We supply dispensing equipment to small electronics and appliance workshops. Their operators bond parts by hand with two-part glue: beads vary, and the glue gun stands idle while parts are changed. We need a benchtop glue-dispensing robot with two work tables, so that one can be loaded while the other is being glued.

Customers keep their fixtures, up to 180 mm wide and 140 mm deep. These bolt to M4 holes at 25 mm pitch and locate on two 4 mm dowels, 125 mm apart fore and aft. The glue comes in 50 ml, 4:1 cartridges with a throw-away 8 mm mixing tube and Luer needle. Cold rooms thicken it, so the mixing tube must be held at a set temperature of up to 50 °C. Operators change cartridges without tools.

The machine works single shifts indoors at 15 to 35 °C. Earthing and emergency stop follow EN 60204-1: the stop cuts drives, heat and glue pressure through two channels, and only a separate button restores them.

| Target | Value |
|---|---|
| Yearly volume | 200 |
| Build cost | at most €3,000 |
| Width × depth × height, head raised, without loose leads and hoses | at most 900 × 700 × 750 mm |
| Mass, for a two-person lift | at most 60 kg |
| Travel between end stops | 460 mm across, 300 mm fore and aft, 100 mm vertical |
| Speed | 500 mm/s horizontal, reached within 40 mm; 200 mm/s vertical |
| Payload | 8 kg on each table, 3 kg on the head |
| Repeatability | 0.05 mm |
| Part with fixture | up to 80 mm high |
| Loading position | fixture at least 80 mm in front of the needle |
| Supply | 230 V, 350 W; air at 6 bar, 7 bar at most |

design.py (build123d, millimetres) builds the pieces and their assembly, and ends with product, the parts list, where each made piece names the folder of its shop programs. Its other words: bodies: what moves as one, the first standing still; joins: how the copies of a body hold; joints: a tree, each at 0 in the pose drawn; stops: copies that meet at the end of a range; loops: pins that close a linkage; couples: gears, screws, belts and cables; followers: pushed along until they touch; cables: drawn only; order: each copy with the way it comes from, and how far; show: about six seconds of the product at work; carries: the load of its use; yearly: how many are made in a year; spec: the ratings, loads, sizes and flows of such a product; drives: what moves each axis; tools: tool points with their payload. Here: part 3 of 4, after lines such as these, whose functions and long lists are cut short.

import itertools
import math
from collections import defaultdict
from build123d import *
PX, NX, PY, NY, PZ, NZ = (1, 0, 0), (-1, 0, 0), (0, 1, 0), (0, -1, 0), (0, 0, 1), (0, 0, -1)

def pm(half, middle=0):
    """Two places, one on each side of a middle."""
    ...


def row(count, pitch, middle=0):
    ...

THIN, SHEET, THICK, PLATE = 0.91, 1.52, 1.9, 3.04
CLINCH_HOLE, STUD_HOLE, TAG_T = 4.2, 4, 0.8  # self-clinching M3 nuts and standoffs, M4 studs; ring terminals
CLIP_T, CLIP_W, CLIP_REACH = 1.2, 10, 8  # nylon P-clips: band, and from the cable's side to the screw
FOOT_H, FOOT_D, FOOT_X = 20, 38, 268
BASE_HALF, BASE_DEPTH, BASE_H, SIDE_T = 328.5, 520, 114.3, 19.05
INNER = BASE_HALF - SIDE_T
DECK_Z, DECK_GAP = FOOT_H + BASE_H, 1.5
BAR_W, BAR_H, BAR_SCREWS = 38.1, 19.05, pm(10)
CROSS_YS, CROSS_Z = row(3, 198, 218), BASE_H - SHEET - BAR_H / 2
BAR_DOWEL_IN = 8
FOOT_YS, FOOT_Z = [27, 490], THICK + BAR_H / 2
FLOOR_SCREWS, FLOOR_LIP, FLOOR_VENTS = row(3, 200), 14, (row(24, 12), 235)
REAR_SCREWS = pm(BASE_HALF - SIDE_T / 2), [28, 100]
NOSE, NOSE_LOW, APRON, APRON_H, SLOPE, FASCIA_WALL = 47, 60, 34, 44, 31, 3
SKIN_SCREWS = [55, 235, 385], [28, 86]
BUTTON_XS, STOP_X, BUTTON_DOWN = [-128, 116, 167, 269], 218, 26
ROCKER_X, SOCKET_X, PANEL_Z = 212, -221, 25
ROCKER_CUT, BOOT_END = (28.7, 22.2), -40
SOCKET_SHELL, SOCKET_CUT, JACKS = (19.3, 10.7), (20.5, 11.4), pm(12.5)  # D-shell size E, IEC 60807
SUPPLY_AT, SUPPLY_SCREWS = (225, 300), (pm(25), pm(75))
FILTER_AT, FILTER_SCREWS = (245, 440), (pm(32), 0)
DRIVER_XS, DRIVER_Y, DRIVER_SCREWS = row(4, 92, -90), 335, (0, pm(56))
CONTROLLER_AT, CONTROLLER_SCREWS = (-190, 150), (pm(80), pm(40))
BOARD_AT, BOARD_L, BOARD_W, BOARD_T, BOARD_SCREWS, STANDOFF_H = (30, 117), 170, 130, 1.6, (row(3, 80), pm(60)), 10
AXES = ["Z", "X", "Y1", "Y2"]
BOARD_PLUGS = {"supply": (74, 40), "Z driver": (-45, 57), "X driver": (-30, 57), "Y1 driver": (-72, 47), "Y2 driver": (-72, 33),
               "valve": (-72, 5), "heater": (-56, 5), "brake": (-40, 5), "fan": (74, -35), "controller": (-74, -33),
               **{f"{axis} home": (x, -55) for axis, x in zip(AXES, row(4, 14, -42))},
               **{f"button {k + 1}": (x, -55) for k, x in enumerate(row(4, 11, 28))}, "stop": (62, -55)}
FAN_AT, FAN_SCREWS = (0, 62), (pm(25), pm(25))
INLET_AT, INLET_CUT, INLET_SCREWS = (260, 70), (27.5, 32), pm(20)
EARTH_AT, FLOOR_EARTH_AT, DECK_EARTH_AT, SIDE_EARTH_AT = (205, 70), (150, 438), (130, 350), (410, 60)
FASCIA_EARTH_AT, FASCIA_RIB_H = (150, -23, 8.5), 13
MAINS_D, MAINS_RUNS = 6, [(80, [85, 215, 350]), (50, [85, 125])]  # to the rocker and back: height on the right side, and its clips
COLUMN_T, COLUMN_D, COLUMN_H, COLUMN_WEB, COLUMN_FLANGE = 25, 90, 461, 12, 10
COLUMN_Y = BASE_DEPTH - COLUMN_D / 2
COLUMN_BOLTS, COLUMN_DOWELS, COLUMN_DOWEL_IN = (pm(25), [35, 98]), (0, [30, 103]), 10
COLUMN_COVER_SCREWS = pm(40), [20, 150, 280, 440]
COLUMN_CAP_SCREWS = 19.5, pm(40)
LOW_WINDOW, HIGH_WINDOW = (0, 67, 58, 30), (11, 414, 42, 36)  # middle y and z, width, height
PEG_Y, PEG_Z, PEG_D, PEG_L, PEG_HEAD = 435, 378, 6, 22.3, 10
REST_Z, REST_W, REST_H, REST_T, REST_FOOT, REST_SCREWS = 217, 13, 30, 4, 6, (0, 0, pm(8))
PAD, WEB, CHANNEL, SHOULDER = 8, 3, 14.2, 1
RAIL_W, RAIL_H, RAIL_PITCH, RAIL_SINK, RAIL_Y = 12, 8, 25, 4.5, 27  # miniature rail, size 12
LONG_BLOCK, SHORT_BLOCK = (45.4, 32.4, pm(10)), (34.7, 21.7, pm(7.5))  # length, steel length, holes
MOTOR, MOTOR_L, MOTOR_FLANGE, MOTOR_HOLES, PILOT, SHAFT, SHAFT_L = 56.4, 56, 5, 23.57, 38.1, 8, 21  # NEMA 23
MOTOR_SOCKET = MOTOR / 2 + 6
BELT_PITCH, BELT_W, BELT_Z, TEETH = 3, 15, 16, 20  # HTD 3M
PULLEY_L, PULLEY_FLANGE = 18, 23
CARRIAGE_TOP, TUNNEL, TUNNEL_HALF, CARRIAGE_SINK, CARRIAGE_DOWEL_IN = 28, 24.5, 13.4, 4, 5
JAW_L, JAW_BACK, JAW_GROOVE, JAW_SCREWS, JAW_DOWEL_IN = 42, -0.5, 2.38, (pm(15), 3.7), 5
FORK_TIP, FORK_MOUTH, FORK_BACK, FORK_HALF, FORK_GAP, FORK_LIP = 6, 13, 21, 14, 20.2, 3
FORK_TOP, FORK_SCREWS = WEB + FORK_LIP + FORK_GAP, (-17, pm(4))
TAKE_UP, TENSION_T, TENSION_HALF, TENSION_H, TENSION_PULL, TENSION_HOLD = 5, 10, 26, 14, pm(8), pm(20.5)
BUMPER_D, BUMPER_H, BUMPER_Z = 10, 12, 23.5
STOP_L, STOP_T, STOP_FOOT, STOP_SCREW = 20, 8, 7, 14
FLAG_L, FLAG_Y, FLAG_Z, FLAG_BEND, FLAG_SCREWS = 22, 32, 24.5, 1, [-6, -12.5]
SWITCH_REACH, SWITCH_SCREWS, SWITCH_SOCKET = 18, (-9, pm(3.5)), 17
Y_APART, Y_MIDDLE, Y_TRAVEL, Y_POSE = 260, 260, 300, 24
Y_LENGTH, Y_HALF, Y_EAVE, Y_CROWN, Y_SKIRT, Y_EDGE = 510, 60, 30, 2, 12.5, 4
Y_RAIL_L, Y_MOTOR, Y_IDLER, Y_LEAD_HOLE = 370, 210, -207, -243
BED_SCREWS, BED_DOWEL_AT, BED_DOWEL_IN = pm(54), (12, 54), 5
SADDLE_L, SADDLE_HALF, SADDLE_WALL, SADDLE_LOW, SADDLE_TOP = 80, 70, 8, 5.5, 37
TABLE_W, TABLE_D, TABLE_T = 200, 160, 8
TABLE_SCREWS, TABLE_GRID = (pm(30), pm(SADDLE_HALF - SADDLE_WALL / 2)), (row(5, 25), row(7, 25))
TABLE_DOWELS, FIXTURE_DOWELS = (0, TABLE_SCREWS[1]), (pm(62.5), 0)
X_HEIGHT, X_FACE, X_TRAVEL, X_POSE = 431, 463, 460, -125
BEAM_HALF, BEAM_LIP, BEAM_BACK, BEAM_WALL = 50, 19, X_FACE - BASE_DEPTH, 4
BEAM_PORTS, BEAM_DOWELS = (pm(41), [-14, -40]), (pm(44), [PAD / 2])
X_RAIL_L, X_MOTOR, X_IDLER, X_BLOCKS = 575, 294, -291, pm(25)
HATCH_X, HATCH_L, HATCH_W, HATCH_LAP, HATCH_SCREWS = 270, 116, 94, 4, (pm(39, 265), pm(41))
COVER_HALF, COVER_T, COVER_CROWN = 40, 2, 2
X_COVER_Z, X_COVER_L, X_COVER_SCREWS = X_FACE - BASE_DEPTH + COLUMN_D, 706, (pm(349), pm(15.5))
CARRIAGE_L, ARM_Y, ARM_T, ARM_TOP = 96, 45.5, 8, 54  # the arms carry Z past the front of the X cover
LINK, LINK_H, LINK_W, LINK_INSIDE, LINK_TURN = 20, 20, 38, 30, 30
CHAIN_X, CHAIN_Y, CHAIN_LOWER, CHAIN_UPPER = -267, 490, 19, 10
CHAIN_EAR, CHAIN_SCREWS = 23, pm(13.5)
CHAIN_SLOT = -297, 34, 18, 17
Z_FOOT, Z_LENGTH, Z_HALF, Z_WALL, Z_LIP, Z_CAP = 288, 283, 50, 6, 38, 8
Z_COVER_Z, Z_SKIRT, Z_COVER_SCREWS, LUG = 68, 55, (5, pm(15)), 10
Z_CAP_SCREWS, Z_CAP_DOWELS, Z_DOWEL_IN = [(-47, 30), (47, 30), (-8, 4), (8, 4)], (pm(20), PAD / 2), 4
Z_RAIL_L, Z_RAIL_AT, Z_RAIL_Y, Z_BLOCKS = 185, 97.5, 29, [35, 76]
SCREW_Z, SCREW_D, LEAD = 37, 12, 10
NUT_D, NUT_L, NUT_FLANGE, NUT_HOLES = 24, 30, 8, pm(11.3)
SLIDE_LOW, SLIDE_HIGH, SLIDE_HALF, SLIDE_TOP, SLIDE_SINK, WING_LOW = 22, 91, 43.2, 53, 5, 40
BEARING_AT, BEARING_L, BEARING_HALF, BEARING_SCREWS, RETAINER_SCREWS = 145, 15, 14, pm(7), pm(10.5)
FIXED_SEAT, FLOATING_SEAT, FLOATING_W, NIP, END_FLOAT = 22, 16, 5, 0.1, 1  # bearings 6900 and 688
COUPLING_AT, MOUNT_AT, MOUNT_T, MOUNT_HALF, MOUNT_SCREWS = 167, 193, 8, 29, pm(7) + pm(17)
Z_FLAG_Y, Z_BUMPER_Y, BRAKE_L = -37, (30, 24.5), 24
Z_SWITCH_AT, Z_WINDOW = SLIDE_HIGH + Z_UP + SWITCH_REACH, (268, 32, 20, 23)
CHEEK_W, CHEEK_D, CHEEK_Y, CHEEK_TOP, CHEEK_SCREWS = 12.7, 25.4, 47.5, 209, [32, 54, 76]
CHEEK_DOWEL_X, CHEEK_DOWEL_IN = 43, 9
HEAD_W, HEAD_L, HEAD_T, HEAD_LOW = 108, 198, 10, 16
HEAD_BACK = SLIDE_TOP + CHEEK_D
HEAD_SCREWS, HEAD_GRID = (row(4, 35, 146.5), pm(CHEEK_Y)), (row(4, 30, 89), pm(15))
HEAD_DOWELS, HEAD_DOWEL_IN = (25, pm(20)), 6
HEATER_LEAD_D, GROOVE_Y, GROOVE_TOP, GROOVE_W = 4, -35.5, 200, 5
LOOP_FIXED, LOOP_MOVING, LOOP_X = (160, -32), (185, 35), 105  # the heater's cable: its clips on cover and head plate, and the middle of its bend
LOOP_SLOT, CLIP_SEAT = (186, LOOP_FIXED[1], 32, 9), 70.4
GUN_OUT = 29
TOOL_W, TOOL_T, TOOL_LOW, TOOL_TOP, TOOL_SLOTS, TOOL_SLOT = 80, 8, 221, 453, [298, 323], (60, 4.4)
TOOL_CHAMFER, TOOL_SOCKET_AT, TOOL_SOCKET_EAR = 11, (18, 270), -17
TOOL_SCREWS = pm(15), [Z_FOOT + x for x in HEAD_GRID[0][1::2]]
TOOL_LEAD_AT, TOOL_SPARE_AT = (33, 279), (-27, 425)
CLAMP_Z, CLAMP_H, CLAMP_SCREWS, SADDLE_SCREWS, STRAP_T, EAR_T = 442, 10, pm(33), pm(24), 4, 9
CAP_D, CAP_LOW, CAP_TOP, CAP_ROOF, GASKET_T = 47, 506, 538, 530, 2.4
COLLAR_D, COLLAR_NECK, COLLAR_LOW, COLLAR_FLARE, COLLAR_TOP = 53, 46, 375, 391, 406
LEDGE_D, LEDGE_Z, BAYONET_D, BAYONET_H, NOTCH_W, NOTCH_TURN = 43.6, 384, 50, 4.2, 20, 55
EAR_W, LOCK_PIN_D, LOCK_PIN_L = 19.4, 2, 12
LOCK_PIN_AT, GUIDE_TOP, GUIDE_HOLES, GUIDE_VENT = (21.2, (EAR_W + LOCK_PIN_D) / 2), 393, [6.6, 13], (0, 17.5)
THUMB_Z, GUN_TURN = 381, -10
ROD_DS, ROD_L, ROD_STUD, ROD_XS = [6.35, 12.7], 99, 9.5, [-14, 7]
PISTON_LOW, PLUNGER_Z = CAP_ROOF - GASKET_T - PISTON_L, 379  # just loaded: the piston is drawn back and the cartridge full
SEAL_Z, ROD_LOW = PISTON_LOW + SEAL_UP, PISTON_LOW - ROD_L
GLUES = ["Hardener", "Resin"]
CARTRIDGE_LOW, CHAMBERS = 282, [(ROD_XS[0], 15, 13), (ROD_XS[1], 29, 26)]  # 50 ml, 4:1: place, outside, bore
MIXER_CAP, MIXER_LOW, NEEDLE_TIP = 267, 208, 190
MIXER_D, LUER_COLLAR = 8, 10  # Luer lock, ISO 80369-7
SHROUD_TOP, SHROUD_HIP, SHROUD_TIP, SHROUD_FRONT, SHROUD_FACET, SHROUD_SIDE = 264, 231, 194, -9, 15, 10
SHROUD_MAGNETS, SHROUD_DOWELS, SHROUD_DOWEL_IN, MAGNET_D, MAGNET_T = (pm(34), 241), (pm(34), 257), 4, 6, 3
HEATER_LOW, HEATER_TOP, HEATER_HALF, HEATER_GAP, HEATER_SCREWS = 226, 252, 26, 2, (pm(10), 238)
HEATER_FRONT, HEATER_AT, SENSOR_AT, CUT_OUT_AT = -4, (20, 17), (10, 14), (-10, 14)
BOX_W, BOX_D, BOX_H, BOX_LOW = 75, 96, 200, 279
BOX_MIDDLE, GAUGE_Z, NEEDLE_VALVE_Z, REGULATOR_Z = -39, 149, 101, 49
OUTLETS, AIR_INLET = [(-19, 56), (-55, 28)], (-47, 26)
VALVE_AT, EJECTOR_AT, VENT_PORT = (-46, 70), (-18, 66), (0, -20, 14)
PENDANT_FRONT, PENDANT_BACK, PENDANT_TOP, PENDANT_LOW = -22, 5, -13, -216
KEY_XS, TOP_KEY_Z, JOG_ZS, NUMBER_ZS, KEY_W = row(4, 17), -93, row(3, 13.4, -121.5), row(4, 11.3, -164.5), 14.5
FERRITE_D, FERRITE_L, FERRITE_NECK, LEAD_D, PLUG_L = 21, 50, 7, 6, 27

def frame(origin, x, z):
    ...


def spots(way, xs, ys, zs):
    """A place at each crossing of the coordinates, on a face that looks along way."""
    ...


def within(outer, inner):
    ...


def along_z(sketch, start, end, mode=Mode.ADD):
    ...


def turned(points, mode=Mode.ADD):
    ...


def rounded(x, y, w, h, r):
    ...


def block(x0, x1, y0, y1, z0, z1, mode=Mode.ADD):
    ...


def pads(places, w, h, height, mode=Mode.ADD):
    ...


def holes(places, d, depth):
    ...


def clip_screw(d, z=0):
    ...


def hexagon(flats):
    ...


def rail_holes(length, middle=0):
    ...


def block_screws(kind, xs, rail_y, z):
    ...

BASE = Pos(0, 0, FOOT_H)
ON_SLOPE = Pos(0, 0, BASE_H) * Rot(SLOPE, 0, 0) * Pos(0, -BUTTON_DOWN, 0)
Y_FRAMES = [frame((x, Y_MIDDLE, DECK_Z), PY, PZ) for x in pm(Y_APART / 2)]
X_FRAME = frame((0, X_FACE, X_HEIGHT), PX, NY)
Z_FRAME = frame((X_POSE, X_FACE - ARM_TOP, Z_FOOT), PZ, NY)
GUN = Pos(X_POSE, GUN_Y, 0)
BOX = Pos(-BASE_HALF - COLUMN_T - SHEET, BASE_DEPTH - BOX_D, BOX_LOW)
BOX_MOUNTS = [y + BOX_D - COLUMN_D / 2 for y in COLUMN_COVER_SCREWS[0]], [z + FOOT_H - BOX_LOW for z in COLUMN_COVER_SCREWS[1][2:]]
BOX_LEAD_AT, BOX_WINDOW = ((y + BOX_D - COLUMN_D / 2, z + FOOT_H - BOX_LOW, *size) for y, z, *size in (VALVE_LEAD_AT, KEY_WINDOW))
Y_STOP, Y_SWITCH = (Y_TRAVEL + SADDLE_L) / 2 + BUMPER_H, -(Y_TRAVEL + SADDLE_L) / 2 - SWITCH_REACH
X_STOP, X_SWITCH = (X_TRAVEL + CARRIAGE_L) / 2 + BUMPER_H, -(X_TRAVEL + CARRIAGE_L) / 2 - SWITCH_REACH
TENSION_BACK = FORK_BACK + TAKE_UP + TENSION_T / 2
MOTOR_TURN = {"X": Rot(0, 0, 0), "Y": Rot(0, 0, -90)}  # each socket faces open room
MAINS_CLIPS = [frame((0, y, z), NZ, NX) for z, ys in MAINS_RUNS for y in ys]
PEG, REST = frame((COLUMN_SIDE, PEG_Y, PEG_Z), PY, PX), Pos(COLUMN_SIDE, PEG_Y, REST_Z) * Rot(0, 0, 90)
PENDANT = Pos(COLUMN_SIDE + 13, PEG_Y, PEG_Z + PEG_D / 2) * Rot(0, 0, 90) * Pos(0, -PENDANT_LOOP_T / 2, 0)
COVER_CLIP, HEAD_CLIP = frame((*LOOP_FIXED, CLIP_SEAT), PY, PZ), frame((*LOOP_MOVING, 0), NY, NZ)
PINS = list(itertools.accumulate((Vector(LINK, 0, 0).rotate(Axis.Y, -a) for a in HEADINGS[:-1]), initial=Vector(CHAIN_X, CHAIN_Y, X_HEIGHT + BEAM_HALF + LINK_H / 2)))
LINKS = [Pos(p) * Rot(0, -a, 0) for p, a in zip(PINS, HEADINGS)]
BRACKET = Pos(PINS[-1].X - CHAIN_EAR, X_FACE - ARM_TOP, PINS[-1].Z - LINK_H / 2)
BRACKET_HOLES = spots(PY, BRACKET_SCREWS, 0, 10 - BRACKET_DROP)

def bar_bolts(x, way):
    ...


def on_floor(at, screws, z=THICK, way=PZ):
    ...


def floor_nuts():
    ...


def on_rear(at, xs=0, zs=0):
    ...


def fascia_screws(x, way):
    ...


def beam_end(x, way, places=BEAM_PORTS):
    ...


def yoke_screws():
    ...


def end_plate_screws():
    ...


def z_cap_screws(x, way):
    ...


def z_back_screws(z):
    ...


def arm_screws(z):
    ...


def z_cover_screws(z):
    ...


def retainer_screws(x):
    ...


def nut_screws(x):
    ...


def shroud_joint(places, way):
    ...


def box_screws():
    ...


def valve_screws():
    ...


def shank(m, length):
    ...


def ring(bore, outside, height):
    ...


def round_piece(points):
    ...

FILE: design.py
def make_mixer():
    r, collar = MIXER_D / 2, LUER_COLLAR / 2
    with BuildPart() as mixer:
        turned([(1, MIXER_LOW - 6), (2, MIXER_LOW - 6), (2, MIXER_LOW), (4, MIXER_LOW), (4, MIXER_LOW - 5), (collar, MIXER_LOW - 5), (collar, MIXER_LOW + 1.5), (r, MIXER_LOW + 3),
                (r, MIXER_CAP), (7, MIXER_CAP), (7, MIXER_CAP + 8), (8, MIXER_CAP + 8), (8, CARTRIDGE_LOW), (5.5, CARTRIDGE_LOW), (5.5, CARTRIDGE_LOW - 8),
                (r - 1, CARTRIDGE_LOW - 8), (r - 1, MIXER_LOW + 4), (1, MIXER_LOW + 1)])
        pads([Rot(0, 0, a) * Pos(7.3, 0, MIXER_CAP) for a in row(6, 60)], 1.2, 1.2, 8)  # grip ribs
    return mixer.part


def make_needle():
    return round_piece([(0.3, NEEDLE_TIP), (0.6, NEEDLE_TIP), (0.6, MIXER_LOW - 9), (3.2, MIXER_LOW - 7), (3.2, MIXER_LOW - 1), (3.9, MIXER_LOW - 1), (3.9, MIXER_LOW),
                        (2, MIXER_LOW), (2, MIXER_LOW - 6), (0.3, MIXER_LOW - 6)])  # Luer lock hub


def make_magnet():
    r = MAGNET_D / 2
    return round_piece([(0, 0), (r - 0.2, 0), (r, 0.2), (r, MAGNET_T - 0.2), (r - 0.2, MAGNET_T), (0, MAGNET_T)])


def make_tool_socket():  # the leads' crimp contacts click into it once sensor and fuse are screwed home
    with BuildPart() as socket:
        block(-12, 0, -5, 5, 0, 9)
        block(-6, 0, -3.8, 3.8, 1.2, 7.8, Mode.SUBTRACT)
        along_z(rounded(TOOL_SOCKET_EAR + 1, 0, 10, 8, 1), 0, 2)
        holes(spots(PZ, TOOL_SOCKET_EAR, 0, 2), 3.2, 2)
    return socket.part


def make_tool_plug():
    with BuildPart() as plug:
        block(0, 10, -5, 5, 0.2, 9)
        block(-6, 0, -3.8, 3.8, 1.2, 7.8)
        block(-4, 8, -1.5, 1.5, 9, 10.2)  # latch
    return plug.part


def make_heater():
    return round_piece([(0, -20), (2.99, -20), (2.99, 0), (0, 0)])


def make_heater_spacer():
    return ring(4.3, 9, HEATER_GAP)


def make_heat_sensor():
    with BuildPart() as sensor:
        along_z(hexagon(7), 0, 5)
        turned(shank(4, 5) + [(2, 0), (0, 0)])
    return sensor.part


def make_thermal_fuse():
    return make_heat_sensor()


# Where each copy goes, what it moves with, and the order of assembly

PLACES, BODIES, PRESSED = defaultdict(list), defaultdict(list, frame=[]), []


def xyz(v):
    return [round(c, 4) for c in v]


def point(where, *p):
    return (where * Pos(*p)).position


def heading(where, way):
    return xyz(point(where, *way) - where.position)


def copies(piece, places, body="frame"):
    names = [f"{piece}-{len(PLACES[piece]) + k + 1}" for k in range(len(places))]
    PLACES[piece] += places
    BODIES[body] += names
    return names


def put(names, way, travel=40):
    return {"put": names, "from": list(way), "travel": travel}


def fit(piece, where, places=(Pos(),), body="frame", way=None, travel=40):
    """Copies that come along their own z, or along way in the unit's coordinates."""
    return put(copies(piece, within([where], places), body), heading(where, way) if way else heading(where * places[0], PZ), travel)


def clinch(kind, sheet, where, places=(Pos(),)):
    step = fit(f"Clinch {kind}", where, places, way=None if kind == "nut" else NZ, travel=15)
    PRESSED.extend([name, f"{sheet}-1", "press"] for name in step["put"])
    return step


def dowels(piece, seat, depth, where, places, body="frame"):
    """Pressed so deep into the latest copy of their seat."""
    step = fit(piece, where, within(places, [Pos(0, 0, -depth)]), body, travel=depth + 8)
    PRESSED.extend([name, f"{seat}-{len(PLACES[seat])}", "press"] for name in step["put"])
    return step


def screws(kind, m, length, where, places, body="frame"):
    """Those of the rails, the drives and all that moves go in with medium threadlocker."""
    return fit(f"{kind} screw M{m}x{length}", where, places, body, travel=length + 8)


def group(name, steps, way, travel):
    return [{"group": name, "steps": steps}, put(["@" + name], way, travel)]


def bumpers(where, places, body="frame"):
    at = within([where], places)
    return put(copies("Bumper stud", at, body) + copies("Bumper", at, body), heading(at[0], PZ), 10)


def clips(piece, d, length, places, body="frame"):
    return [fit(piece, Pos(), places, body), screws("Button", 4, length, Pos(), within(places, [clip_screw(d, 2 * CLIP_T)]), body)]


def home_switch(where, body="frame"):
    return [fit("Home switch", where, body=body), screws("Button", 3, 10, where, spots(PZ, *SWITCH_SCREWS, 4), body)]


def flag(where, body):
    return [fit("Flag", where, body=body), screws("Button", 3, 6, where, spots(NX, -THIN, FLAG_SCREWS, 0), body)]


def guides(kind, where, length, middle, gauge, blocks, fixed, moving):
    """Two rails with their blocks, which slide aside for the screws under them."""
    rails = copies(f"{kind} rail", within([where], spots(PZ, middle, pm(gauge), PAD)), fixed)
    riders = copies(f"{kind} block", within([where], spots(PZ, blocks, pm(gauge), PAD)), moving)
    xs = rail_holes(length, middle)
    covered = [x for x in xs if blocks[0] - 27 < x < blocks[-1] + 27]
    free, under = (screws("Cap", 3, 10, where, spots(PZ, some, pm(gauge), PAD + RAIL_H - RAIL_SINK), fixed) for some in ([x for x in xs if x not in covered], covered))
    return [put(rails + riders, heading(where, PZ)), free, {**under, "aside": dict.fromkeys(riders, heading(where, (blocks[-1] - blocks[0] + 54, 0, 0)))}]


FLOOR_EARTH, FLOOR_TAGS = BASE * Pos(*FLOOR_EARTH_AT, THICK), [30, -25, -80, -135, 170]
DECK_EARTH = BASE * frame((*DECK_EARTH_AT, BASE_H - SHEET), NX, NZ)
SIDE_EARTH = BASE * frame((INNER, *SIDE_EARTH_AT), NY, NX)
FASCIA_EARTH = BASE * frame(FASCIA_EARTH_AT, NX, PY)


def earth_tags(where, turns):
    return [fit("Earth tag", where * Pos(0, 0, k * TAG_T) * Rot(0, 0, a)) for k, a in enumerate(turns)] + [fit("Stiff nut", where * Pos(0, 0, len(turns) * TAG_T))]


def earth_screw(where):
    return [fit("Earth tag", where), screws("Button", 4, 6, where, [Pos(0, 0, TAG_T)])]


def cross_member(k):
    at = BASE * Pos(0, CROSS_YS[k], CROSS_Z)
    steps = [fit("Cross member", at), *[dowels("Dowel 5x16", "Cross member", BAR_DOWEL_IN, at, spots(way, way[0] * INNER, 0, 0)) for way in (NX, PX)]]
    if k != 1:  # the first and the last locate the Y beds
        steps.append(dowels("Dowel 4x10", "Cross member", BED_DOWEL_IN, at, spots(PZ, pm(Y_APART / 2, -BED_DOWEL_AT[1]), BED_DOWEL_AT[0], BAR_H / 2)))
    return group(f"member {k + 1}", steps, PX, 40)


def base_frame():
    bolt = BASE_HALF - 7
    return [fit("Base side left", BASE * Pos(-INNER, 0, 0)),
            *[step for k in range(len(CROSS_YS)) for step in cross_member(k)],
            fit("Foot bar", BASE, spots(PZ, 0, FOOT_YS, FOOT_Z), way=PX),
            screws("Cap", 6, 25, BASE, bar_bolts(-bolt, NX)),
            fit("Base side right", BASE * Pos(INNER, 0, 0), way=PX),
            screws("Cap", 6, 25, BASE, bar_bolts(bolt, PX)),
            *earth_screw(SIDE_EARTH),
            *clips("Mains clip", MAINS_D, 10, within([BASE * Pos(INNER, 0, 0)], MAINS_CLIPS))]


BOARD = BASE * Pos(*BOARD_AT, STANDOFF_H)


def floor_unit():
    feet = spots(PZ, pm(FOOT_X), FOOT_YS, 0)
    return group("floor", [
        fit("Floor", BASE),
        clinch("nut", "Floor", BASE, floor_nuts()),
        clinch("standoff", "Floor", BASE, on_floor(BOARD_AT, BOARD_SCREWS, 0)),
        clinch("stud", "Floor", FLOOR_EARTH * Pos(0, 0, -THICK)),
        *earth_tags(FLOOR_EARTH, FLOOR_TAGS),
        put([name for part in ("Power supply", "Terminal cover") for name in copies(part, [BASE * Pos(*SUPPLY_AT, THICK)])], PZ),
        screws("Button", 4, 6, BASE, on_floor(SUPPLY_AT, SUPPLY_SCREWS, 0, NZ)),
        fit("Mains filter", BASE, spots(PZ, *FILTER_AT, THICK)),
        fit("Controller", BASE, spots(PZ, *CONTROLLER_AT, THICK)),
        screws("Button", 3, 6, BASE, on_floor(FILTER_AT, FILTER_SCREWS, THICK + 1) + on_floor(CONTROLLER_AT, CONTROLLER_SCREWS, THICK + 1)),
        fit("Driver", BASE, spots(PZ, DRIVER_XS, DRIVER_Y, THICK)),
        screws("Button", 3, 8, BASE, on_floor((DRIVER_XS, DRIVER_Y), DRIVER_SCREWS, THICK + 3)),
        fit("Connection board", BOARD),
        screws("Button", 3, 6, BOARD, spots(PZ, *BOARD_SCREWS, BOARD_T))], NZ, 60) + [
        screws("Button", 4, 10, BASE, spots(NZ, FLOOR_SCREWS, FOOT_YS, 0)),
        put(copies("Foot", feet) + copies("Foot pad", feet), NZ)]


REAR = BASE * Pos(0, BASE_DEPTH, 0)
FAN = REAR * frame((FAN_AT[0], 0, FAN_AT[1]), PX, NY)
INLET = REAR * frame((INLET_AT[0], SHEET, INLET_AT[1]), NX, PY)
EARTH = REAR * frame((EARTH_AT[0], 0, EARTH_AT[1]), PX, NY)


def rear_unit():
    return group("rear", [
        fit("Rear panel", REAR),
        clinch("nut", "Rear panel", INLET, spots(NZ, INLET_SCREWS, 0, -SHEET)),
        put(copies("Fan frame", [FAN]) + copies("Fan rotor", [FAN]), NY),
        *[fit("Stiff nut", FAN, spots(PZ, x, FAN_SCREWS[1], 4), way=(math.copysign(1, x), 0, 0)) for x in FAN_SCREWS[0]],
        screws("Button", 4, 12, REAR, on_rear(FAN_AT, *FAN_SCREWS) + on_rear(EARTH_AT)),
        *earth_tags(EARTH, [0, 180]),
        fit("Mains inlet", INLET),
        screws("Sunk", 3, 8, INLET, spots(PZ, INLET_SCREWS, 0, 3))], PY, 50) + [
        screws("Button", 4, 10, REAR, on_rear((0, 0), *REAR_SCREWS))]


BUTTONS = within([BASE * ON_SLOPE], spots(PZ, BUTTON_XS, 0, 0))
STOP = BASE * ON_SLOPE * Pos(STOP_X, 0, 0.5)
ROCKER, SOCKET = within([BASE], spots(NY, [ROCKER_X, SOCKET_X], -APRON, PANEL_Z))


def fascia_unit():
    skin = BASE_HALF + SHEET
    return group("front", [
        fit("Fascia", BASE),
        *earth_screw(FASCIA_EARTH),
        fit("Push button", Pos(), BUTTONS),
        fit("Push button nut", Pos(), within(BUTTONS, spots(NZ, 0, 0, -FASCIA_WALL)), travel=36),
        fit("Stop collar", STOP * Pos(0, 0, -0.5)),
        put(copies("Stop body", [STOP]) + copies("Stop head", [STOP]), heading(STOP, PZ)),
        fit("Stop nut", STOP, spots(NZ, 0, 0, -FASCIA_WALL - 0.5), travel=34),
        put(copies("Rocker housing", [ROCKER]) + copies("Rocker", [ROCKER]), NY),
        fit("Rocker boot", ROCKER, way=NZ),
        fit("Pendant socket", SOCKET),
        fit("Jack post", SOCKET, spots(PZ, JACKS, 0, 1))], NY, 50) + [
        fit("Side skin", BASE * Pos(-skin, 0, 0), way=NX),
        screws("Button", 4, 10, BASE, fascia_screws(-skin, NX) + spots(NX, -skin, *SKIN_SCREWS)),
        fit("Side skin", BASE * Pos(BASE_HALF, 0, 0), way=PX),
        screws("Button", 4, 10, BASE, fascia_screws(skin, PX) + spots(PX, skin, *SKIN_SCREWS))]


def deck_unit():
    return group("deck", [fit("Deck", Pos(0, 0, DECK_Z - SHEET)), clinch("stud", "Deck", DECK_EARTH * Pos(0, 0, -SHEET)), *earth_tags(DECK_EARTH, [0])], PZ, 40)

def belt_axis(axis, where, body, carriage, locators, length, pose, blocks, rail_length, motor, idler, stop, switch):
    """Rails, motor, belt, idler, carriage, bumpers and home switch on a bed or the beam."""
    kind, rotor, wheel = axis[0], f"{axis} rotor", f"{axis} idler"
    drive, fork, moving, up = where * Pos(motor, 0, 0), where * Pos(idler, 0, 0), where * Pos(pose, 0, 0), heading(where, PZ)
    low, ends = BELT_Z - PULLEY_L / 2, [Pos(-stop, -RAIL_Y, 0) * Rot(0, 0, 180), Pos(stop, -RAIL_Y, 0)]

    def bearing(z, way):
        at = [fork * Pos(0, 0, z)]
        return put(copies("Idler bearing outer", at, wheel) + copies("Idler bearing inner", at), heading(where, way), 10)

    return [
        *guides(kind, where, rail_length, 0, RAIL_Y, [pose + x for x in blocks], "frame", body),
        put(copies("Motor", [drive * MOTOR_TURN[kind]]) + copies("Motor shaft", [drive], rotor), heading(where, NZ), 85),
        screws("Cap", 5, 12, drive, spots(NZ, pm(MOTOR_HOLES), pm(MOTOR_HOLES), -MOTOR_FLANGE)),
        fit("Pulley", drive * Pos(0, 0, BELT_Z), body=rotor),
        screws("Set", 4, 4, drive, spots(NX, -SHAFT / 2 - 3.5, 0, BELT_Z), rotor),
        *group(f"{axis} fork", [
            fit("Idler fork", fork),
            dowels("Idler pin", "Idler fork", FORK_LIP, fork, [Pos(0, 0, WEB + FORK_LIP)]),
            fit("Idler shim", fork * Pos(0, 0, low - 1)),
            *group(wheel, [fit("Idler", fork * Pos(0, 0, BELT_Z), body=wheel), bearing(low, NZ),
                           fit("Idler spacer", fork * Pos(0, 0, low + 4)), bearing(low + PULLEY_L - 4, PZ)], up, 40),
            fit("Idler shim", fork * Pos(0, 0, low + PULLEY_L))], up, 40),
        *group(f"{axis} belt", [  # joined on the bench, and laid slack over both wheels
            fit("Belt jaw", moving, body=body),
            dowels("Dowel 3x8", "Belt jaw", JAW_DOWEL_IN, moving, spots(PZ, 0, JAW_SCREWS[1], TUNNEL), body),
            {"put": copies(f"{kind} belt", [fork * Pos(0, 0, BELT_Z)]), "in_place": "threaded"},
            fit("Belt yoke", moving, body=body, way=NZ),
            screws("Set", 3, 5, moving, yoke_screws(), body)], up, 40),
        fit("Fork cap", fork * Pos(0, 0, FORK_TOP)),
        screws("Sunk", 3, 8, fork, spots(PZ, *FORK_SCREWS, FORK_TOP + PLATE)),
        fit("Tension block", fork * Pos(-TENSION_BACK, 0, 0)),
        screws("Cap", 4, 20, fork, spots(PZ, -TENSION_BACK, TENSION_HOLD, PAD + TENSION_H)),
        fit("Jam nut", fork, spots(PX, TENSION_T / 2 - TENSION_BACK, TENSION_PULL, BELT_Z), way=PZ),
        screws("Cap", 4, 20, fork, spots(NX, -TENSION_BACK - TENSION_T / 2, TENSION_PULL, BELT_Z)),
        *group(f"{axis} carriage", [fit(carriage, moving, body=body), dowels("Dowel 4x10", carriage, CARRIAGE_DOWEL_IN, moving, locators, body)], up, 40),
        screws("Cap", 3, 6, moving, block_screws(LONG_BLOCK, blocks, RAIL_Y, CARRIAGE_TOP - CARRIAGE_SINK), body),
        screws("Sunk", 3, 10, moving, spots(PZ, *JAW_SCREWS, CARRIAGE_TOP), body),
        *flag(moving * Pos(-length / 2, FLAG_Y, FLAG_Z), body),
        fit("Stop block", where, ends),
        screws("Cap", 5, 14, where, within(ends, spots(PZ, STOP_SCREW, 0, PAD + STOP_FOOT))),
        *[bumpers(where * end, spots(NX, 0, 0, BUMPER_Z)) for end in ends],
        *home_switch(where * Pos(switch, FLAG_Y, PAD))]


def y_unit(axis, where, body):
    locators = spots(PZ, *TABLE_DOWELS, SADDLE_TOP)
    steps = group(axis, [fit("Y bed", where), fit("Lead bush", where * Pos(Y_LEAD_HOLE, FLAG_Y, PAD)),
                         *belt_axis(axis, where, body, "Y saddle", locators, SADDLE_L, Y_POSE, [0], Y_RAIL_L, Y_MOTOR, Y_IDLER, Y_STOP, Y_SWITCH)], PZ, 70)
    steps += [screws("Sunk", 4, 16, where, spots(PZ, [y - Y_MIDDLE for y in CROSS_YS], BED_SCREWS, Y_EDGE)), fit("Y cover", where)]
    for end in (where * Rot(0, 0, a) * Pos(Y_LENGTH / 2, 0, 0) for a in (0, 180)):
        steps += [fit("Y end plate", end, way=PX), screws("Button", 3, 10, end, end_plate_screws())]
    return steps


def table_unit(where, body):
    table = where * Pos(Y_POSE, 0, SADDLE_TOP)
    return [{"put": copies("Table", [table], body), "path": [[0, 0, 8], [0, -TABLE_D, 0]]}, screws("Cap", 4, 12, table, spots(PZ, *TABLE_SCREWS, TABLE_T - 4.4), body)]


def bridge():
    hatch, locators = X_FRAME * Pos(0, 0, BEAM_BACK), spots(PZ, 0, pm(ARM_Y), ARM_TOP)
    beam = group("X", [fit("Beam", X_FRAME), *[dowels("Column dowel", "Beam", COLUMN_DOWEL_IN, X_FRAME, spots(way, way[0] * BASE_HALF, *BEAM_DOWELS)) for way in (NX, PX)],
                       *belt_axis("X", X_FRAME, "carriage", "X carriage", locators, CARRIAGE_L, X_POSE, X_BLOCKS, X_RAIL_L, X_MOTOR, X_IDLER, X_STOP, X_SWITCH),
                       fit("Motor hatch", hatch, way=NZ), screws("Button", 3, 6, hatch, spots(NZ, *HATCH_SCREWS, -SHEET))], PX, 40)
    steps = []
    for name, side, out in (("left", -1, NX), ("right", 1, PX)):
        at = BASE * Pos(side * BASE_HALF, COLUMN_Y, 0)
        top = at * Rot(0, 0, 90 - side * 90) * Pos(0, 0, COLUMN_H)
        heights = COLUMN_COVER_SCREWS[1] if side > 0 else COLUMN_COVER_SCREWS[1][:2]  # the air box's screws hold the rest
        steps += [dowels("Column dowel", f"Base side {name}", COLUMN_DOWEL_IN, at, spots(out, 0, *COLUMN_DOWELS)), fit(f"Column {name}", at, way=out),
                  screws("Cap", 6, 25, at, spots(out, side * COLUMN_WEB, *COLUMN_BOLTS)), *(beam if side < 0 else []),
                  screws("Cap", 6, 25, at, beam_end(side * COLUMN_WEB, out)),
                  fit(f"Column cover {name}", at * Pos(side * COLUMN_T, 0, 0), way=out),
                  screws("Button", 3, 8, at, spots(out, side * (COLUMN_T + SHEET), COLUMN_COVER_SCREWS[0], heights)),
                  fit("Column cap", top), screws("Button", 3, 8, top, spots(PZ, *COLUMN_CAP_SCREWS, SHEET))]
    cover = X_FRAME * Pos(0, 0, X_COVER_Z)
    return steps + [fit("X cover", cover), screws("Button", 3, 10, cover, spots(PZ, *X_COVER_SCREWS, COVER_T + COVER_CROWN - 0.8))]


SPINDLE = Z_FRAME * frame((0, 0, SCREW_Z), NY, PX)
Z_MOTOR = SPINDLE * Pos(0, 0, MOUNT_AT + MOUNT_T) * Rot(180, 0, 0)
Z_SWITCH = Z_FRAME * Pos(Z_SWITCH_AT, Z_FLAG_Y, PAD) * Rot(0, 0, 180)


def z_unit():
    z, head, fixed, moving, rotor = Z_FRAME, Z_FRAME * Pos(0, 0, HEAD_BACK), "carriage", "head", "Z rotor"
    top, seat, nut = z * Pos(Z_LENGTH, 0, 0) * Rot(0, 0, 180), BEARING_AT + BEARING_L, SPINDLE * Pos(0, 0, SLIDE_LOW)

    def bearing(name, height, way=PZ):
        at = [SPINDLE * Pos(0, 0, height)]
        return put(copies(f"{name} bearing outer", at, fixed) + copies(f"{name} bearing inner", at, rotor), way, 15)

    return group("Z", [
        fit("Z body", z, body=fixed),
        *guides("Z", z, Z_RAIL_L, Z_RAIL_AT, Z_RAIL_Y, Z_BLOCKS, fixed, moving),
        fit("Bearing block", z, body=fixed),
        screws("Sunk", 5, 16, z, z_back_screws(0)[0], fixed),
        bearing("Fixed", seat - 12),
        bearing("Fixed", seat - 6),
        fit("Bearing retainer", z * Pos(seat, 0, 0), body=fixed, way=PX),
        screws("Button", 3, 8, z, retainer_screws(seat + THICK), fixed),
        *group("slide", [
            fit("Z slide", z, body=moving),
            dowels("Dowel 4x40", "Z slide", CHEEK_DOWEL_IN, z, spots(PZ, CHEEK_DOWEL_X, pm(CHEEK_Y), SLIDE_TOP), moving),
            *group("ball screw", [  # the lower bearing is pressed on at the bench, by its inner ring
                put(copies("Ball screw", [SPINDLE], rotor) + copies("Ball nut", [nut], moving), NZ),
                bearing("Floating", -FLOATING_W, NZ)], NZ, 170),
            screws("Button", 4, 16, z, nut_screws(SLIDE_LOW - NUT_FLANGE), moving)], NZ, 190),
        screws("Cap", 3, 30, z, block_screws(SHORT_BLOCK, Z_BLOCKS, Z_RAIL_Y, SLIDE_TOP - SLIDE_SINK), moving),
        fit("Lock nut", SPINDLE * Pos(0, 0, seat), body=rotor),
        fit("Coupling", SPINDLE * Pos(0, 0, COUPLING_AT) * Rot(0, 0, 90), body=rotor),
        *group("motor mount", [fit("Z motor mount", z, body=fixed), dowels("Dowel 3x8", "Z motor mount", Z_DOWEL_IN, z, spots(NZ, MOUNT_AT + MOUNT_T / 2, 0, PAD), fixed)], NY, 70),
        screws("Sunk", 4, 14, z, z_back_screws(0)[1], fixed),
        bumpers(z, spots(NX, MOUNT_AT, Z_BUMPER_Y[1], SCREW_Z), fixed),
        put(copies("Z motor", [Z_MOTOR], fixed) + copies("Z brake", [Z_MOTOR], fixed) + copies("Z motor shaft", [Z_MOTOR], rotor), PZ, 110),
        screws("Cap", 5, 12, Z_MOTOR, spots(NZ, pm(MOTOR_HOLES), pm(MOTOR_HOLES), -MOTOR_FLANGE), fixed),
        *home_switch(Z_SWITCH, fixed)], NY, 40) + [
        screws("Button", 4, 16, z, arm_screws(PAD), fixed),
        *flag(z * Pos(SLIDE_HIGH, Z_FLAG_Y, FLAG_Z) * Rot(0, 0, 180), moving),
        *group("lower cap", [fit("Z bottom cap", z, body=fixed), dowels("Dowel 3x8", "Z bottom cap", Z_DOWEL_IN, z, spots(PX, 0, *Z_CAP_DOWELS), fixed),
                             bumpers(z, spots(PX, 0, Z_BUMPER_Y[0], SCREW_Z), fixed)], NZ, 30),
        screws("Sunk", 3, 16, z, z_cap_screws(-Z_CAP, NX), fixed),
        fit("Z top cap", top, body=fixed, way=NX),
        screws("Sunk", 3, 16, top, z_cap_screws(-Z_CAP, NX), fixed),
        *group("Z cover", [fit("Z cover", z, body=fixed), *clips("Cable clip", HEATER_LEAD_D, 10, [z * COVER_CLIP], fixed),
                           fit("Stiff nut", z * COVER_CLIP * clip_screw(HEATER_LEAD_D), spots(NZ, 0, 0, Z_COVER_Z - CLIP_SEAT), fixed)], NY, 40),
        screws("Button", 3, 10, z, z_cover_screws(Z_COVER_Z + COVER_T + COVER_CROWN - 0.8), fixed),
        fit("Z cheek", z, spots(PZ, 0, pm(CHEEK_Y), SLIDE_TOP), moving),
        screws("Cap", 4, 25, z, spots(PZ, CHEEK_SCREWS, pm(CHEEK_Y), HEAD_BACK - 6), moving),
        *group("head plate", [fit("Head plate", head, body=moving), dowels("Dowel 4x10", "Head plate", HEAD_DOWEL_IN, head, spots(PZ, *HEAD_DOWELS, HEAD_T), moving),
                              *clips("Cable clip", HEATER_LEAD_D, 8, [head * HEAD_CLIP], moving)], NY, 40),
        screws("Cap", 5, 12, z, spots(PZ, *HEAD_SCREWS, HEAD_BACK + HEAD_T - 6), moving)]


LINK_BODIES = ["frame"] * (CHAIN_LOWER - 3) + [f"link {k + 1}" for k in range(CHAIN_LOWER - 3, len(LINKS) - 1)] + ["carriage"]


def drag_chain():
    links = [name for at, body in zip(LINKS[:-1], LINK_BODIES) for name in copies("Chain link", [at], body)]
    return [fit("Chain bracket", BRACKET, body="carriage", way=PY),
            screws("Button", 4, 10, BRACKET, within(BRACKET_HOLES, [Pos(0, 0, PLATE)]), "carriage"),
            fit("Chain fixed end", LINKS[0]),
            fit("Chain moving end", LINKS[-1], body="carriage", way=NZ),
            *[{"put": [name], "in_place": "opened"} for name in links],  # the side plates spring over the pins
            screws("Button", 3, 8, LINKS[0], spots(PZ, -CHAIN_EAR, CHAIN_SCREWS, 2 - LINK_H / 2)),
            screws("Button", 3, 6, LINKS[-1], spots(NZ, CHAIN_EAR, CHAIN_SCREWS, LINK_H / 2 - 2), "carriage")]


TOOL_SOCKET = GUN * frame((TOOL_SOCKET_AT[0], GUN_OUT + TOOL_T, TOOL_SOCKET_AT[1]), PX, PY)
STROKE, PISTON_FREE = round(PISTON_LOW - GUIDE_TOP, 1), round(ROD_LOW - PLUNGER_Z, 1)


def gun():
    head, back, clamp, clocked = "head", GUN_OUT + TOOL_T, GUN * Pos(0, 0, CLAMP_Z), GUN * Rot(0, 0, GUN_TURN)

    def magnets(way):
        return fit("Magnet", GUN, within(shroud_joint(SHROUD_MAGNETS, way), [Pos(0, 0, -MAGNET_T)]), head)

    plate = group("tool plate", [
        fit("Heater block", GUN, body=head),
        fit("Heater", GUN * Pos(*HEATER_AT, HEATER_TOP - 2), body=head),
        screws("Set", 3, 6, GUN, spots(PY, HEATER_AT[0], HEATER_AT[1] + 9, HEATER_TOP - 4), head),
        fit("Heat sensor", GUN * Pos(*SENSOR_AT, HEATER_TOP), body=head),
        fit("Thermal fuse", GUN * Pos(*CUT_OUT_AT, HEATER_TOP), body=head),
        fit("Heater spacer", GUN, spots(PY, HEATER_SCREWS[0], GUN_OUT - HEATER_GAP, HEATER_SCREWS[1]), head),
        fit("Tool plate", GUN, body=head, way=PY),
        fit("Barrel saddle", clamp, body=head, way=NY),
        screws("Sunk", 4, 16, GUN, spots(PY, SADDLE_SCREWS, back, CLAMP_Z) + spots(PY, HEATER_SCREWS[0], back, HEATER_SCREWS[1]), head),
        dowels("Dowel 3x8", "Tool plate", SHROUD_DOWEL_IN, GUN, shroud_joint(SHROUD_DOWELS, NY), head),
        magnets(NY),
        put(copies("Tool socket", [TOOL_SOCKET], head) + copies("Tool plug", [TOOL_SOCKET], head), PY),
        screws("Button", 3, 6, TOOL_SOCKET, spots(PZ, TOOL_SOCKET_EAR, 0, 2), head)], NY, 40)
    barrel = group("barrel", [
        fit("Collar", clocked, body=head),
        dowels("Lock pin", "Collar", LOCK_PIN_L, clocked, spots(NZ, *LOCK_PIN_AT, COLLAR_LOW), head),
        fit("Barrel", GUN, body=head),
        *group("piston", [
            fit("Piston", clocked, body="piston"),
            fit("Piston seal", GUN * Pos(0, 0, SEAL_Z), body="piston"),
            *[fit(f"{name} rod", clocked, spots(PZ, x, 0, ROD_LOW), "piston", NZ) for name, x in zip(GLUES, ROD_XS)]], PZ, 160),
        fit("Cap gasket", GUN * Pos(0, 0, CAP_ROOF - GASKET_T), body=head),
        fit("Barrel cap", GUN, body=head),
        put(copies("Cap fitting", [GUN * Pos(0, 0, CAP_TOP)], head) + copies("Cap release ring", [GUN * Pos(0, 0, CAP_TOP + 10)], head), PZ)], NY, 100)
    # Loading needs no tool: with the piston drawn back, cartridge, mixer and needle go in from the front, up, and round to the pin
    plungers = [copies(f"{name} plunger", [clocked * Pos(x, 0, PLUNGER_Z)], name.lower())[0] for name, x in zip(GLUES, ROD_XS)]
    load = [{"group": "cartridge", "steps": [put(copies("Cartridge", [clocked], head) + plungers, PZ), fit("Mixer", GUN, body=head, way=NZ), fit("Needle", GUN, body=head, way=NZ)]},
            {"put": ["@cartridge"], "turn": {"at": xyz(GUN.position), "axis": list(PZ), "angle": -NOTCH_TURN}, "path": [[0, 0, -14], [0, -80, 0]]},
            fit("Thumb screw", clocked, spots(NY, 0, -(CHAMBERS[1][1] + 1) / 2 - 14, THUMB_Z), head),
            *group("shroud", [fit("Nozzle shroud", GUN, body=head), magnets(PY)], NY, 50)]
    return plate + [screws("Sunk", 4, 16, GUN, spots(NY, TOOL_SCREWS[0], GUN_OUT, TOOL_SCREWS[1]), head), *barrel,
                    fit("Barrel strap", clamp, body=head, way=NY), screws("Cap", 4, 16, clamp, spots(NY, CLAMP_SCREWS, 2 - EAR_T, 0), head), *load]


GAUGE, NEEDLE_VALVE, REGULATOR = within([BOX], spots(NY, BOX_MIDDLE, 0, [GAUGE_Z, NEEDLE_VALVE_Z, REGULATOR_Z]))
VALVE, EJECTOR = BOX * Pos(*VALVE_AT, SHEET), BOX * Pos(*EJECTOR_AT, SHEET)
OUTLET_PLACES, INLET_PLACE = [BOX * Pos(*at, BOX_H) for at in OUTLETS], BOX * spots(NZ, *AIR_INLET, 0)[0]


def air_box():
    inside = spots(NZ, 0, 0, -SHEET)
    return group("air", [
        fit("Air box", BOX),
        put(copies("Outlet fitting", OUTLET_PLACES) + copies("Release ring", within(OUTLET_PLACES, [Pos(0, 0, 7)])), PZ),
        fit("Panel nut", Pos(), within(OUTLET_PLACES, [inside[0] * Rot(0, 0, 30)]), travel=15),
        put(copies("Regulator", [REGULATOR]) + copies("Regulator knob", [REGULATOR]), PY, 130),
        fit("Regulator nut", REGULATOR),
        put(copies("Inlet fitting", [INLET_PLACE]) + copies("Release ring", [INLET_PLACE * Pos(0, 0, 13)]), NZ),
        fit("Panel nut", INLET_PLACE, inside, travel=13),
        put([name for part in ("", " dial", " pointer", " window") for name in copies("Gauge" + part, [GAUGE])], NY),
        fit("Gauge nut", GAUGE, inside),
        fit("Needle valve", NEEDLE_VALVE, way=NZ),
        fit("Panel nut", NEEDLE_VALVE),
        fit("Needle valve knob", NEEDLE_VALVE),
        fit("Solenoid valve", VALVE, way=PY, travel=60),
        *group("ejector", [fit("Ejector", EJECTOR), fit("Vent valve", EJECTOR, spots(NY, *VENT_PORT))], PY, 80),
        screws("Button", 3, 8, BOX, valve_screws()),
        fit("Silencer", EJECTOR, spots(NZ, 0, 0, 0))], NX, 40) + [
        {**screws("Button", 3, 10, BOX, spots(NX, -SHEET, *BOX_MOUNTS)), "travel": BOX_W + 15},
        fit("Grommet", BOX, spots(NX, -SHEET, *BOX_LEAD_AT), travel=15),
        *group("air cover", [fit("Air box cover", BOX),
                             *[clinch("nut", "Air box cover", BOX, within(side, spots(NZ, 0, 0, -2 * SHEET))) for side in box_screws()]], NX, 80),
        *[screws("Button", 3, 6, BOX, side) for side in box_screws()]]


UNHOOK = (PEG_HEAD - PEG_D) / 2 + 0.2
PLUGS = [SOCKET * Pos(0, 0, 5), PENDANT * Pos(0, -8, PENDANT_LOW) * Rot(0, 180, 0)]
FERRITES = [Location(Plane(origin=at, z_dir=way)) for at, way in (((-146, -125, 13), (8, -5, -1)), ((356, 190, FERRITE_D / 2), (2, 9, 0)))]


def pendant():
    body = "pendant"
    keys = {"Number key": spots(PZ, KEY_XS[:3], 0, NUMBER_ZS) + spots(PZ, KEY_XS[::3], 0, TOP_KEY_Z), "Enter key": spots(PZ, 0, 0, TOP_KEY_Z),
            "Function key": spots(PZ, KEY_XS[3], 0, NUMBER_ZS + JOG_ZS[1:]),
            "Jog key": spots(PZ, KEY_XS[:3], 0, JOG_ZS[::2]) + spots(PZ, KEY_XS[:3:2], 0, JOG_ZS[1]),
            "Run key": spots(PZ, KEY_XS[1], 0, JOG_ZS[1]), "Halt key": spots(PZ, KEY_XS[3], 0, JOG_ZS[0])}
    names = [name for part in ("case", "loop", "screen") for name in copies("Pendant " + part, [PENDANT], body)]
    names += [name for kind, places in keys.items() for name in copies(kind, within([PENDANT], places), body)]
    plugs = [put(copies("Plug", [at], on) + copies("Plug screw", within([at], spots(PZ, JACKS, 0, 14)), on), heading(at, PZ), 10) for at, on in zip(PLUGS, ("frame", body))]
    return [fit("Pendant peg", PEG), fit("Pendant rest", REST, way=NY), {**screws("Cap", 4, 16, REST * Pos(0, -REST_FOOT, 0), spots(NY, *REST_SCREWS)), "travel": 50},
            {"group": "pendant", "steps": [put(names, PZ), plugs[1]]}, {"put": ["@pendant"], "path": [[0, 0, UNHOOK], [60, 0, 0]]},
            plugs[0], fit("Ferrite", Pos(), FERRITES, way=PZ)]


# The base is wired through its open front and back; rear panel and fascia go on last, and come off again for plugs and fuses
ORDER = (base_frame() + floor_unit() + deck_unit() + y_unit("Y1", Y_FRAMES[0], "left table") + y_unit("Y2", Y_FRAMES[1], "right table")
         + bridge() + z_unit() + drag_chain() + gun() + table_unit(Y_FRAMES[0], "left table") + table_unit(Y_FRAMES[1], "right table")
         + air_box() + rear_unit() + fascia_unit() + pendant())


# Cables and air tubes

def route(d, body, *corners, bend=3.3):
    """Points and directions along straight runs, with each corner rounded to so many diameters."""
    corners = [Vector(*p) for p in corners]
    ways = [(b - a).normalized() for a, b in zip(corners, corners[1:])]
    points = [(corners[0], ways[0])]
    for corner, before, after in zip(corners[1:], ways, ways[1:]):
        reach = bend * d * math.tan(math.radians(before.get_angle(after)) / 2)
        points += [(corner - before * reach, before), (corner + after * reach, after)]
    return [[body, xyz(p), xyz(way)] for p, way in points + [(corners[-1], ways[-1])]]


def cable(d, colour, *corners, body="frame", then=(), **words):
    finish = colour if " " in colour else f"{colour} plastic"
    return {"d": d, "finish": finish, "through": route(d, body, *corners, **words) + list(then)}


def rise(p, z):
    return p, (p.X, p.Y, z)


def drop(p, z):
    return rise(p, z)[::-1]


def plug(name, aside=0, height=0):
    x, y = BOARD_PLUGS[name]
    return point(BOARD, x, y + aside, BOARD_T + height)


def floor_point(at, x, y, z):
    return point(BASE, at[0] + x, at[1] + y, THICK + z)


def supply_lead(k, z):
    """From a terminal, out under its cover, and up to a height."""
    x = row(9, -9.5)[k]
    return floor_point(SUPPLY_AT, x, -98.5, 19), *rise(floor_point(SUPPLY_AT, x, -121, 19), z)


def driver_terminal(axis, kind):
    return floor_point((DRIVER_XS[AXES.index(axis)], DRIVER_Y), 31, {"signal": -26, "supply": 14, "motor": 34}[kind], 21)


def mains_wires():
    """Every mains tab has a fully insulated, locking receptacle. To the rocker and back, both wires lie in a sheath that is clipped to the right side and ends in the boot."""
    x, (high, low) = INNER - MAINS_D / 2 - CLIP_T, (FOOT_H + z for z, _ in MAINS_RUNS)
    sheaths = [cable(MAINS_D, "white", (262, 412, high), (x, 385, high), (x, 58, high), point(ROCKER, 0, 0, -66), point(ROCKER, 0, 0, BOOT_END + 2)),
               cable(MAINS_D, "white", point(ROCKER, 10, 0, BOOT_END + 2), point(ROCKER, 10, 0, -58), (x, 55, low), (x, 148, low), (275, 160, low))]
    wires = []
    for k, (side, colour) in enumerate(((1, "brown"), (-1, "blue"))):
        tab, out, back = point(INLET, -7 * side, -4, -25), point(ROCKER, 0, 5.5 * side, -26), point(ROCKER, 10, 5.5 * side, -26)
        wires.append(cable(2.5, colour, tab, *drop(floor_point(FILTER_AT, 18 * side, 8, 36), tab.Z)))
        ends = (rise(floor_point(FILTER_AT, 18 * side, -8, 36), high), [out]), ([back], supply_lead(k, low)[::-1])
        for inside, (before, after) in zip((sheath["through"] for sheath in sheaths), ends):
            wires.append(cable(2.5, colour, *before, inside[0][1], then=inside[1:-1] + route(2.5, "frame", inside[-1][1], *after)))
    return wires + sheaths


def earth_wires():
    """From the inlet to the rear panel and on to the floor; from there one wire each to supply, frame, fascia and deck. A link earths the supply's 0 V."""
    def tag(where, lift):
        return point(where, 16, 0, 2), point(where, 30, 0, 2), point(where, 30, 0, lift)

    rear, side, supply, fascia, deck = (FLOOR_EARTH * Pos(0, 0, k * TAG_T) * Rot(0, 0, a) for k, a in enumerate(FLOOR_TAGS))
    runs = [(point(INLET, 0, 8, -25), point(INLET, 0, 8, -44), *tag(EARTH, 42)[::-1]),
            tag(rear, 25) + tag(EARTH * Pos(0, 0, TAG_T) * Rot(0, 0, 180), 25)[::-1],
            tag(side, 40) + tag(SIDE_EARTH, 16)[::-1],
            tag(supply, 40) + supply_lead(2, 63)[::-1],
            supply_lead(2, 59) + supply_lead(5, 59)[::-1],
            tag(fascia, 16) + ((140, 90, 40), (140, 55, 46), (125, -4, 46)) + tag(FASCIA_EARTH, 14)[::-1],
            tag(deck, 25) + tag(DECK_EARTH, 30)[::-1]]
    return [cable(2.5, "green", *run) for run in runs]


def base_cables():
    cables = [cable(3.5, "red", *supply_lead(7, 68), *drop(plug("supply", 2.5, 17), 68)),
              cable(3.5, "black", *supply_lead(4, 74), *drop(plug("supply", -2.5, 17), 74)),
              cable(6, "grey", *rise(plug("controller"), 80), *drop(floor_point(CONTROLLER_AT, 62, -8, 34), 80)),
              cable(5, "grey", *rise(floor_point(CONTROLLER_AT, -31, -38, 34), 78), point(SOCKET, 0, 33, -90), point(SOCKET, 0, 0, -30), point(SOCKET, 0, 0, -9)),
              cable(3, "black", *rise(plug("fan"), 52), (120, 400, 52), point(FAN, 18, -26.5, 60), point(FAN, 18, -26.5, 25)),
              cable(4, "grey", point(STOP, 4, 4, -34), point(STOP, 4, 4, -48), *drop(plug("stop"), 72))]
    cables += [cable(1.6, colour, point(at, 4.75 * side, 0, -32), point(at, 4.75 * side, 0, -48), *drop(plug(f"button {k + 1}") + Vector(1.25 * side, 0, 0), 62 + side))
               for k, at in enumerate(BUTTONS) for side, colour in ((-1, "white"), (1, "black"))]
    for axis, x in zip(AXES, row(4, 25)):
        cables += [cable(4, "red", *rise(plug(f"{axis} driver"), 62), *drop(driver_terminal(axis, "supply"), 62)),
                   cable(4, "grey", *rise(floor_point(CONTROLLER_AT, x, 38, 34), 72), *drop(driver_terminal(axis, "signal"), 72))]
    for axis, at in zip(("Y1", "Y2"), Y_FRAMES):
        socket, terminal, hole = point(at * Pos(Y_MOTOR, 0, 0) * MOTOR_TURN["Y"], -MOTOR_SOCKET, 0, 6 - MOTOR_L), driver_terminal(axis, "motor"), point(at, Y_LEAD_HOLE, FLAG_Y, PAD + 2)
        cables += [cable(5, "black", *rise(terminal, socket.Z), (socket.X - 35, terminal.Y + 40, socket.Z), socket - Vector(35, 0, 0), socket),
                   cable(3, "grey", point(at, Y_SWITCH - SWITCH_SOCKET, FLAG_Y, PAD + 2), *rise(hole, 95), *drop(plug(f"{axis} home"), 90))]
    return cables


COLUMN_WAY = -BASE_HALF - COLUMN_T + 3.5


def into_column(start, place, y, x=COLUMN_WAY):
    """Across the base at a height of its own, and side by side through the window into the left column."""
    lane, z = 19 - INNER + 7.5 * place, FOOT_H + LOW_WINDOW[1]
    return *rise(start, 108 - 5 * place), (lane, 385, 108 - 5 * place), (lane, y, z), (x, y, z)


def through_chain(d, aside, *corners):
    """Link by link, and out at the moving end."""
    links = [[body, xyz(point(at, LINK / 2, aside, 0)), heading(at, PX)] for at, body in zip(LINKS, LINK_BODIES)][CHAIN_LOWER - 4:-1]
    end = point(LINKS[-1], LINK / 2, aside, 0)
    return links + route(d, "carriage", end, (corners[0].X, end.Y, end.Z), *corners)


def chain_cable(d, colour, start, place, aside, *corners, then=()):
    """Up the column, slantwise through the beam, and through the chain to the back of the Z housing."""
    y, x = CHAIN_Y + aside, CHAIN_SLOT[0] + 12
    return cable(d, colour, *into_column(start, place, y), (COLUMN_WAY, y, PINS[0].Z + COLUMN_WAY - x), (x, y, PINS[0].Z), (CHAIN_X, y, PINS[0].Z),
                 then=through_chain(d, aside, *corners) + list(then))


def on_z(*points):
    return [point(Z_FRAME, *p) for p in points]


def on_gun(*points):
    return [point(GUN, *p) for p in points]


def on_box(*points):
    return [point(BOX, *p) for p in points]

def bridge_cables():
    switch, socket, grommet = point(X_FRAME, X_SWITCH - SWITCH_SOCKET, FLAG_Y, PAD + 2), point(X_FRAME, X_MOTOR - MOTOR_SOCKET, 0, 6 - MOTOR_L), point(BOX, 8, *BOX_LEAD_AT)
    (x, z), back, groove = TOOL_LEAD_AT, GUN_OUT + TOOL_T, GUN_OUT + TOOL_T + GROOVE_W / 2
    # the heater's cable takes the Z stroke in a rolling bend of 8 diameters, which lies flat between cover and head plate, with a clip at each end
    bend, between = (LOOP_MOVING[1] - LOOP_FIXED[1]) / 2, HEAD_BACK - HEATER_LEAD_D / 2 - CLIP_T
    clipped, behind, low = (LOOP_FIXED[1], CLIP_SEAT + HEATER_LEAD_D / 2 + CLIP_T), back + 4.5, TOOL_SOCKET_AT[1]
    loop = [["carriage", xyz(point(Z_FRAME, LOOP_X - bend, LOOP_FIXED[1] + bend, between)), heading(Z_FRAME, PY)]]
    loop += route(HEATER_LEAD_D, "head", *on_z((LOOP_X, LOOP_MOVING[1], between), (218, LOOP_MOVING[1], between), (218, 14, between), (217, -6, 92)),
                  *on_gun((26, back - 3.5, 500), (-GROOVE_Y, back - 3.5, 482), (-GROOVE_Y, groove, 462), (-GROOVE_Y, groove, 300), (46, behind, 290), (43, behind, low)),
                  point(TOOL_SOCKET, 10, 0, 4.5))
    out = [(TOOL_SOCKET_AT[0] - aside, behind + 2, low + up) for aside, up in ((12, 0), (21, 0), (21, 12))]
    return [
        cable(3, "grey", *into_column(plug("X home"), 0, switch.Y), (COLUMN_WAY, switch.Y, switch.Z), switch),
        cable(3, "black", *into_column(plug("valve"), 1, grommet.Y, grommet.X), grommet, *on_box((-13, *BOX_LEAD_AT), (-13, VALVE_AT[1], 95), (-13, VALVE_AT[1], SHEET + 42)),
              point(VALVE, 19, 0, 42)),
        cable(5, "black", *into_column(driver_terminal("X", "motor"), 2, 473), (COLUMN_WAY, 473, X_HEIGHT), (-200, 473, X_HEIGHT), (0, socket.Y, X_HEIGHT), socket),
        chain_cable(3, "black", plug("brake"), 3, -7, *on_z((271, 24, -8), (271, 24, 13), (271, 19.1, SCREW_Z - 19.1))),
        chain_cable(5, "black", driver_terminal("Z", "motor"), 4, -2.5, *on_z((273, 31.5, -8), (273, 31.5, SCREW_Z), (MOUNT_AT + MOUNT_T + MOTOR_L - 2, 31.5, SCREW_Z))),
        chain_cable(3, "grey", plug("Z home"), 5, 2, *on_z((264, 36, -8), (264, 36, 64), (264, -35, 64), (264, Z_FLAG_Y, PAD + 2), (Z_SWITCH_AT + SWITCH_SOCKET, Z_FLAG_Y, PAD + 2))),
        chain_cable(HEATER_LEAD_D, "black", plug("heater"), 6, 6, *on_z((271, 40.5, -8), (271, 40.5, 25), (269, 33, 65), (269, LOOP_FIXED[1], 65),
                                                                        (198, LOOP_FIXED[1], 65), (174, *clipped), (LOOP_X, *clipped)), then=loop),
        *[cable(1.6, colour, *on_gun(*out, (x + dx, back + 6, z), (x + dx, GUN_OUT - 5, z), (at[0] + dx, at[1], SHROUD_TOP + 1), (at[0] + dx, at[1], top)), body="head")
          for colour, dx, at, top in (("red silicone plastic", 1.7, HEATER_AT, HEATER_TOP - 2), ("white silicone plastic", 0, SENSOR_AT, HEATER_TOP + 5))],
        cable(1.6, "white silicone plastic", *on_gun(*out, (x - 1.7, back + 6, z), (x - 1.7, GUN_OUT - 5, z), (18, 24, SHROUD_TOP - 1), (*CUT_OUT_AT, SHROUD_TOP - 1), (*CUT_OUT_AT, HEATER_TOP + 5)), body="head"),
        cable(1.6, "red silicone plastic", *on_gun((CUT_OUT_AT[0], CUT_OUT_AT[1] + 3.5, HEATER_TOP + 3), (0, 24, HEATER_TOP + 6), (HEATER_AT[0] - 1, HEATER_AT[1], HEATER_TOP + 6),
                                  (HEATER_AT[0] - 1, HEATER_AT[1], HEATER_TOP - 2)), body="head")]


def air_tubes():
    """The small knob is shut in work; opened, it feeds the ejector, which draws the piston back for a new cartridge."""
    ports, aside = [point(REGULATOR, x, 24, -34) for x in row(3, 12)], 3.2 - LINK_INSIDE / 2
    supply, work, vent = (point(VALVE, 0, y, 68) for y in row(3, 10))
    vacuum, jet = (point(EJECTOR, 0, y, 26) for y in pm(12))
    gauge, low, high, outlet = point(GAUGE, 0, -12, -29), point(NEEDLE_VALVE, 0, -6, -20), point(NEEDLE_VALVE, 0, 6, -20), point(OUTLET_PLACES[0], 0, 0, -14)
    return [cable(6, "blue", point(INLET_PLACE, 0, 0, -14), point(REGULATOR, AIR_INLET[0] - BOX_MIDDLE, -24, -AIR_INLET[1])),
            cable(4, "blue", *rise(ports[2], low.Z), *drop(gauge, gauge.Z - 12)),
            cable(4, "blue", *rise(ports[1], low.Z), low),
            cable(4, "blue", high, high + Vector(0, 20, 0), *drop(jet, high.Z)),
            cable(4, "blue", *rise(ports[0], low.Z), *drop(supply, low.Z), bend=3.2),
            cable(6, "blue", *rise(vacuum, low.Z), *drop(vent, low.Z), bend=3.1),
            cable(6, "blue", *rise(work, outlet.Z - 60), *drop(outlet, outlet.Z - 12)),  # the other outlet is a spare for a second valve
            # through the chain and over the Z housing to the gun; plugged in for work
            cable(6, "clear", *rise(point(OUTLET_PLACES[0], 0, 0, 7), PINS[0].Z + 31), PINS[0] + Vector(-38, aside, 0), PINS[0] + Vector(0, aside, 0),
                  then=through_chain(6, aside, *on_z((308, 4, -30), (316, 4, -5))) + [["head", xyz(point(GUN, 0, 0, CAP_TOP + 10)), list(NZ)]])]
